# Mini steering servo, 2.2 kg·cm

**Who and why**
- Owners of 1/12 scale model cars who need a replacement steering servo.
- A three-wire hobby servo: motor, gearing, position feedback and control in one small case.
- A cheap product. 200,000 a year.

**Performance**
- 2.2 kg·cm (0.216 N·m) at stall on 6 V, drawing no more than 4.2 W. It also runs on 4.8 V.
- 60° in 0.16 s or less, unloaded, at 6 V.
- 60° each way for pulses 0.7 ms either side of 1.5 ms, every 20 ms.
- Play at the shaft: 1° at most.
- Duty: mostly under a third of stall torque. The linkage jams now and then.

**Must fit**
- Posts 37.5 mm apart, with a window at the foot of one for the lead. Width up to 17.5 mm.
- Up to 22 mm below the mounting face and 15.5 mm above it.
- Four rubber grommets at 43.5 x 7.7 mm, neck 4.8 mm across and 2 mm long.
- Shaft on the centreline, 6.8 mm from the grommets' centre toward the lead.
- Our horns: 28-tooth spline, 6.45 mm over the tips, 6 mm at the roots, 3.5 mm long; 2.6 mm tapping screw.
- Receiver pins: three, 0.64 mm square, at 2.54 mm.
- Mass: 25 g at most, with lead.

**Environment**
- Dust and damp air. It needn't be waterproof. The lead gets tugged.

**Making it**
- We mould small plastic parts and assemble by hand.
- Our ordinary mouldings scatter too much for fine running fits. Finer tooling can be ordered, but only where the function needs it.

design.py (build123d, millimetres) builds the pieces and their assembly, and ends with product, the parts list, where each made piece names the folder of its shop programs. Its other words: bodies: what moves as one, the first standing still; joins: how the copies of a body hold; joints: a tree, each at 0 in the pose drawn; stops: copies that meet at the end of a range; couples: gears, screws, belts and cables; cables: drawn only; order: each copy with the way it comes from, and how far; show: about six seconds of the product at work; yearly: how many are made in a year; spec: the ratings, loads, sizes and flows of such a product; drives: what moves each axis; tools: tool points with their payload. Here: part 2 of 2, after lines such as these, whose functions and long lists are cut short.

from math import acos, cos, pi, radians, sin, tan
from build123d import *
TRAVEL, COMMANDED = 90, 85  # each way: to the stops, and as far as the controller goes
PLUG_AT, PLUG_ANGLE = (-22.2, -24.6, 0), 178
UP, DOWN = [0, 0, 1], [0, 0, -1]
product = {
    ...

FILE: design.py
    "order": [
        {"group": "cover", "steps": [{"put": ["Top cover-1"]}, {"put": ["Outer pin-1"], "from": DOWN, "travel": 13}]},
        {"group": "plug", "steps": [{"put": ["Plug housing-1"]},
                                    {"put": [f"Plug contact-{k}" for k in (1, 2, 3)], "from": [-cos(radians(PLUG_ANGLE)), -sin(radians(PLUG_ANGLE)), 0], "travel": 15}]},
        {"put": ["Middle case-1"]},
        {"put": ["Middle pin-1"], "from": UP, "travel": 8},
        # Potentiometer, motor, board, strain relief and plug are wired and tested as a set on the bench, and go in one after another on their slack
        {"put": ["Potentiometer-1", "Potentiometer shaft-1"], "from": DOWN, "travel": 24},
        {"put": ["Motor-1", "Motor rotor-1", "Motor pinion-1"], "from": DOWN, "travel": 20},
        {"put": ["Control board-1"], "from": DOWN, "travel": 6},
        {"put": ["Strain relief-1"], "from": DOWN, "travel": 5},
        {"put": ["@plug"], "from": UP, "travel": 10},
        # The gears go straight down, greased; the grease isn't drawn
        {"put": ["First gear-1"], "from": UP, "travel": 12},
        {"put": ["Second gear-1"], "from": UP, "travel": 11},
        {"put": ["Third gear-1"], "from": UP, "travel": 9},
        {"put": ["Output gear-1"], "from": UP, "travel": 14},
        {"put": ["@cover"], "from": UP, "travel": 20},
        {"put": ["Bottom cover-1"], "from": DOWN, "travel": 6},
        {"put": [f"Case screw-{k}" for k in (1, 2, 3, 4)], "from": DOWN, "travel": 24},
    ],
    "show": [
        {"move": {"output": 60}, "seconds": 1},
        {"move": {"output": -60}, "seconds": 1.5},
        {"move": {"output": COMMANDED}, "seconds": 1.3},
        {"move": {"output": -COMMANDED}, "seconds": 1.4},
        {"move": {"output": 0}, "seconds": 0.8},
    ],
    "spec": {"grams": 20, "volts": 6, "watts": 4.2,
             "work": [{"drive": "motor", "by": "motor", "out": "output", "newtons": 216, "rated": 2}],
             "loads": [{"joint": "output", "newton_metres": 0.216}]},
}
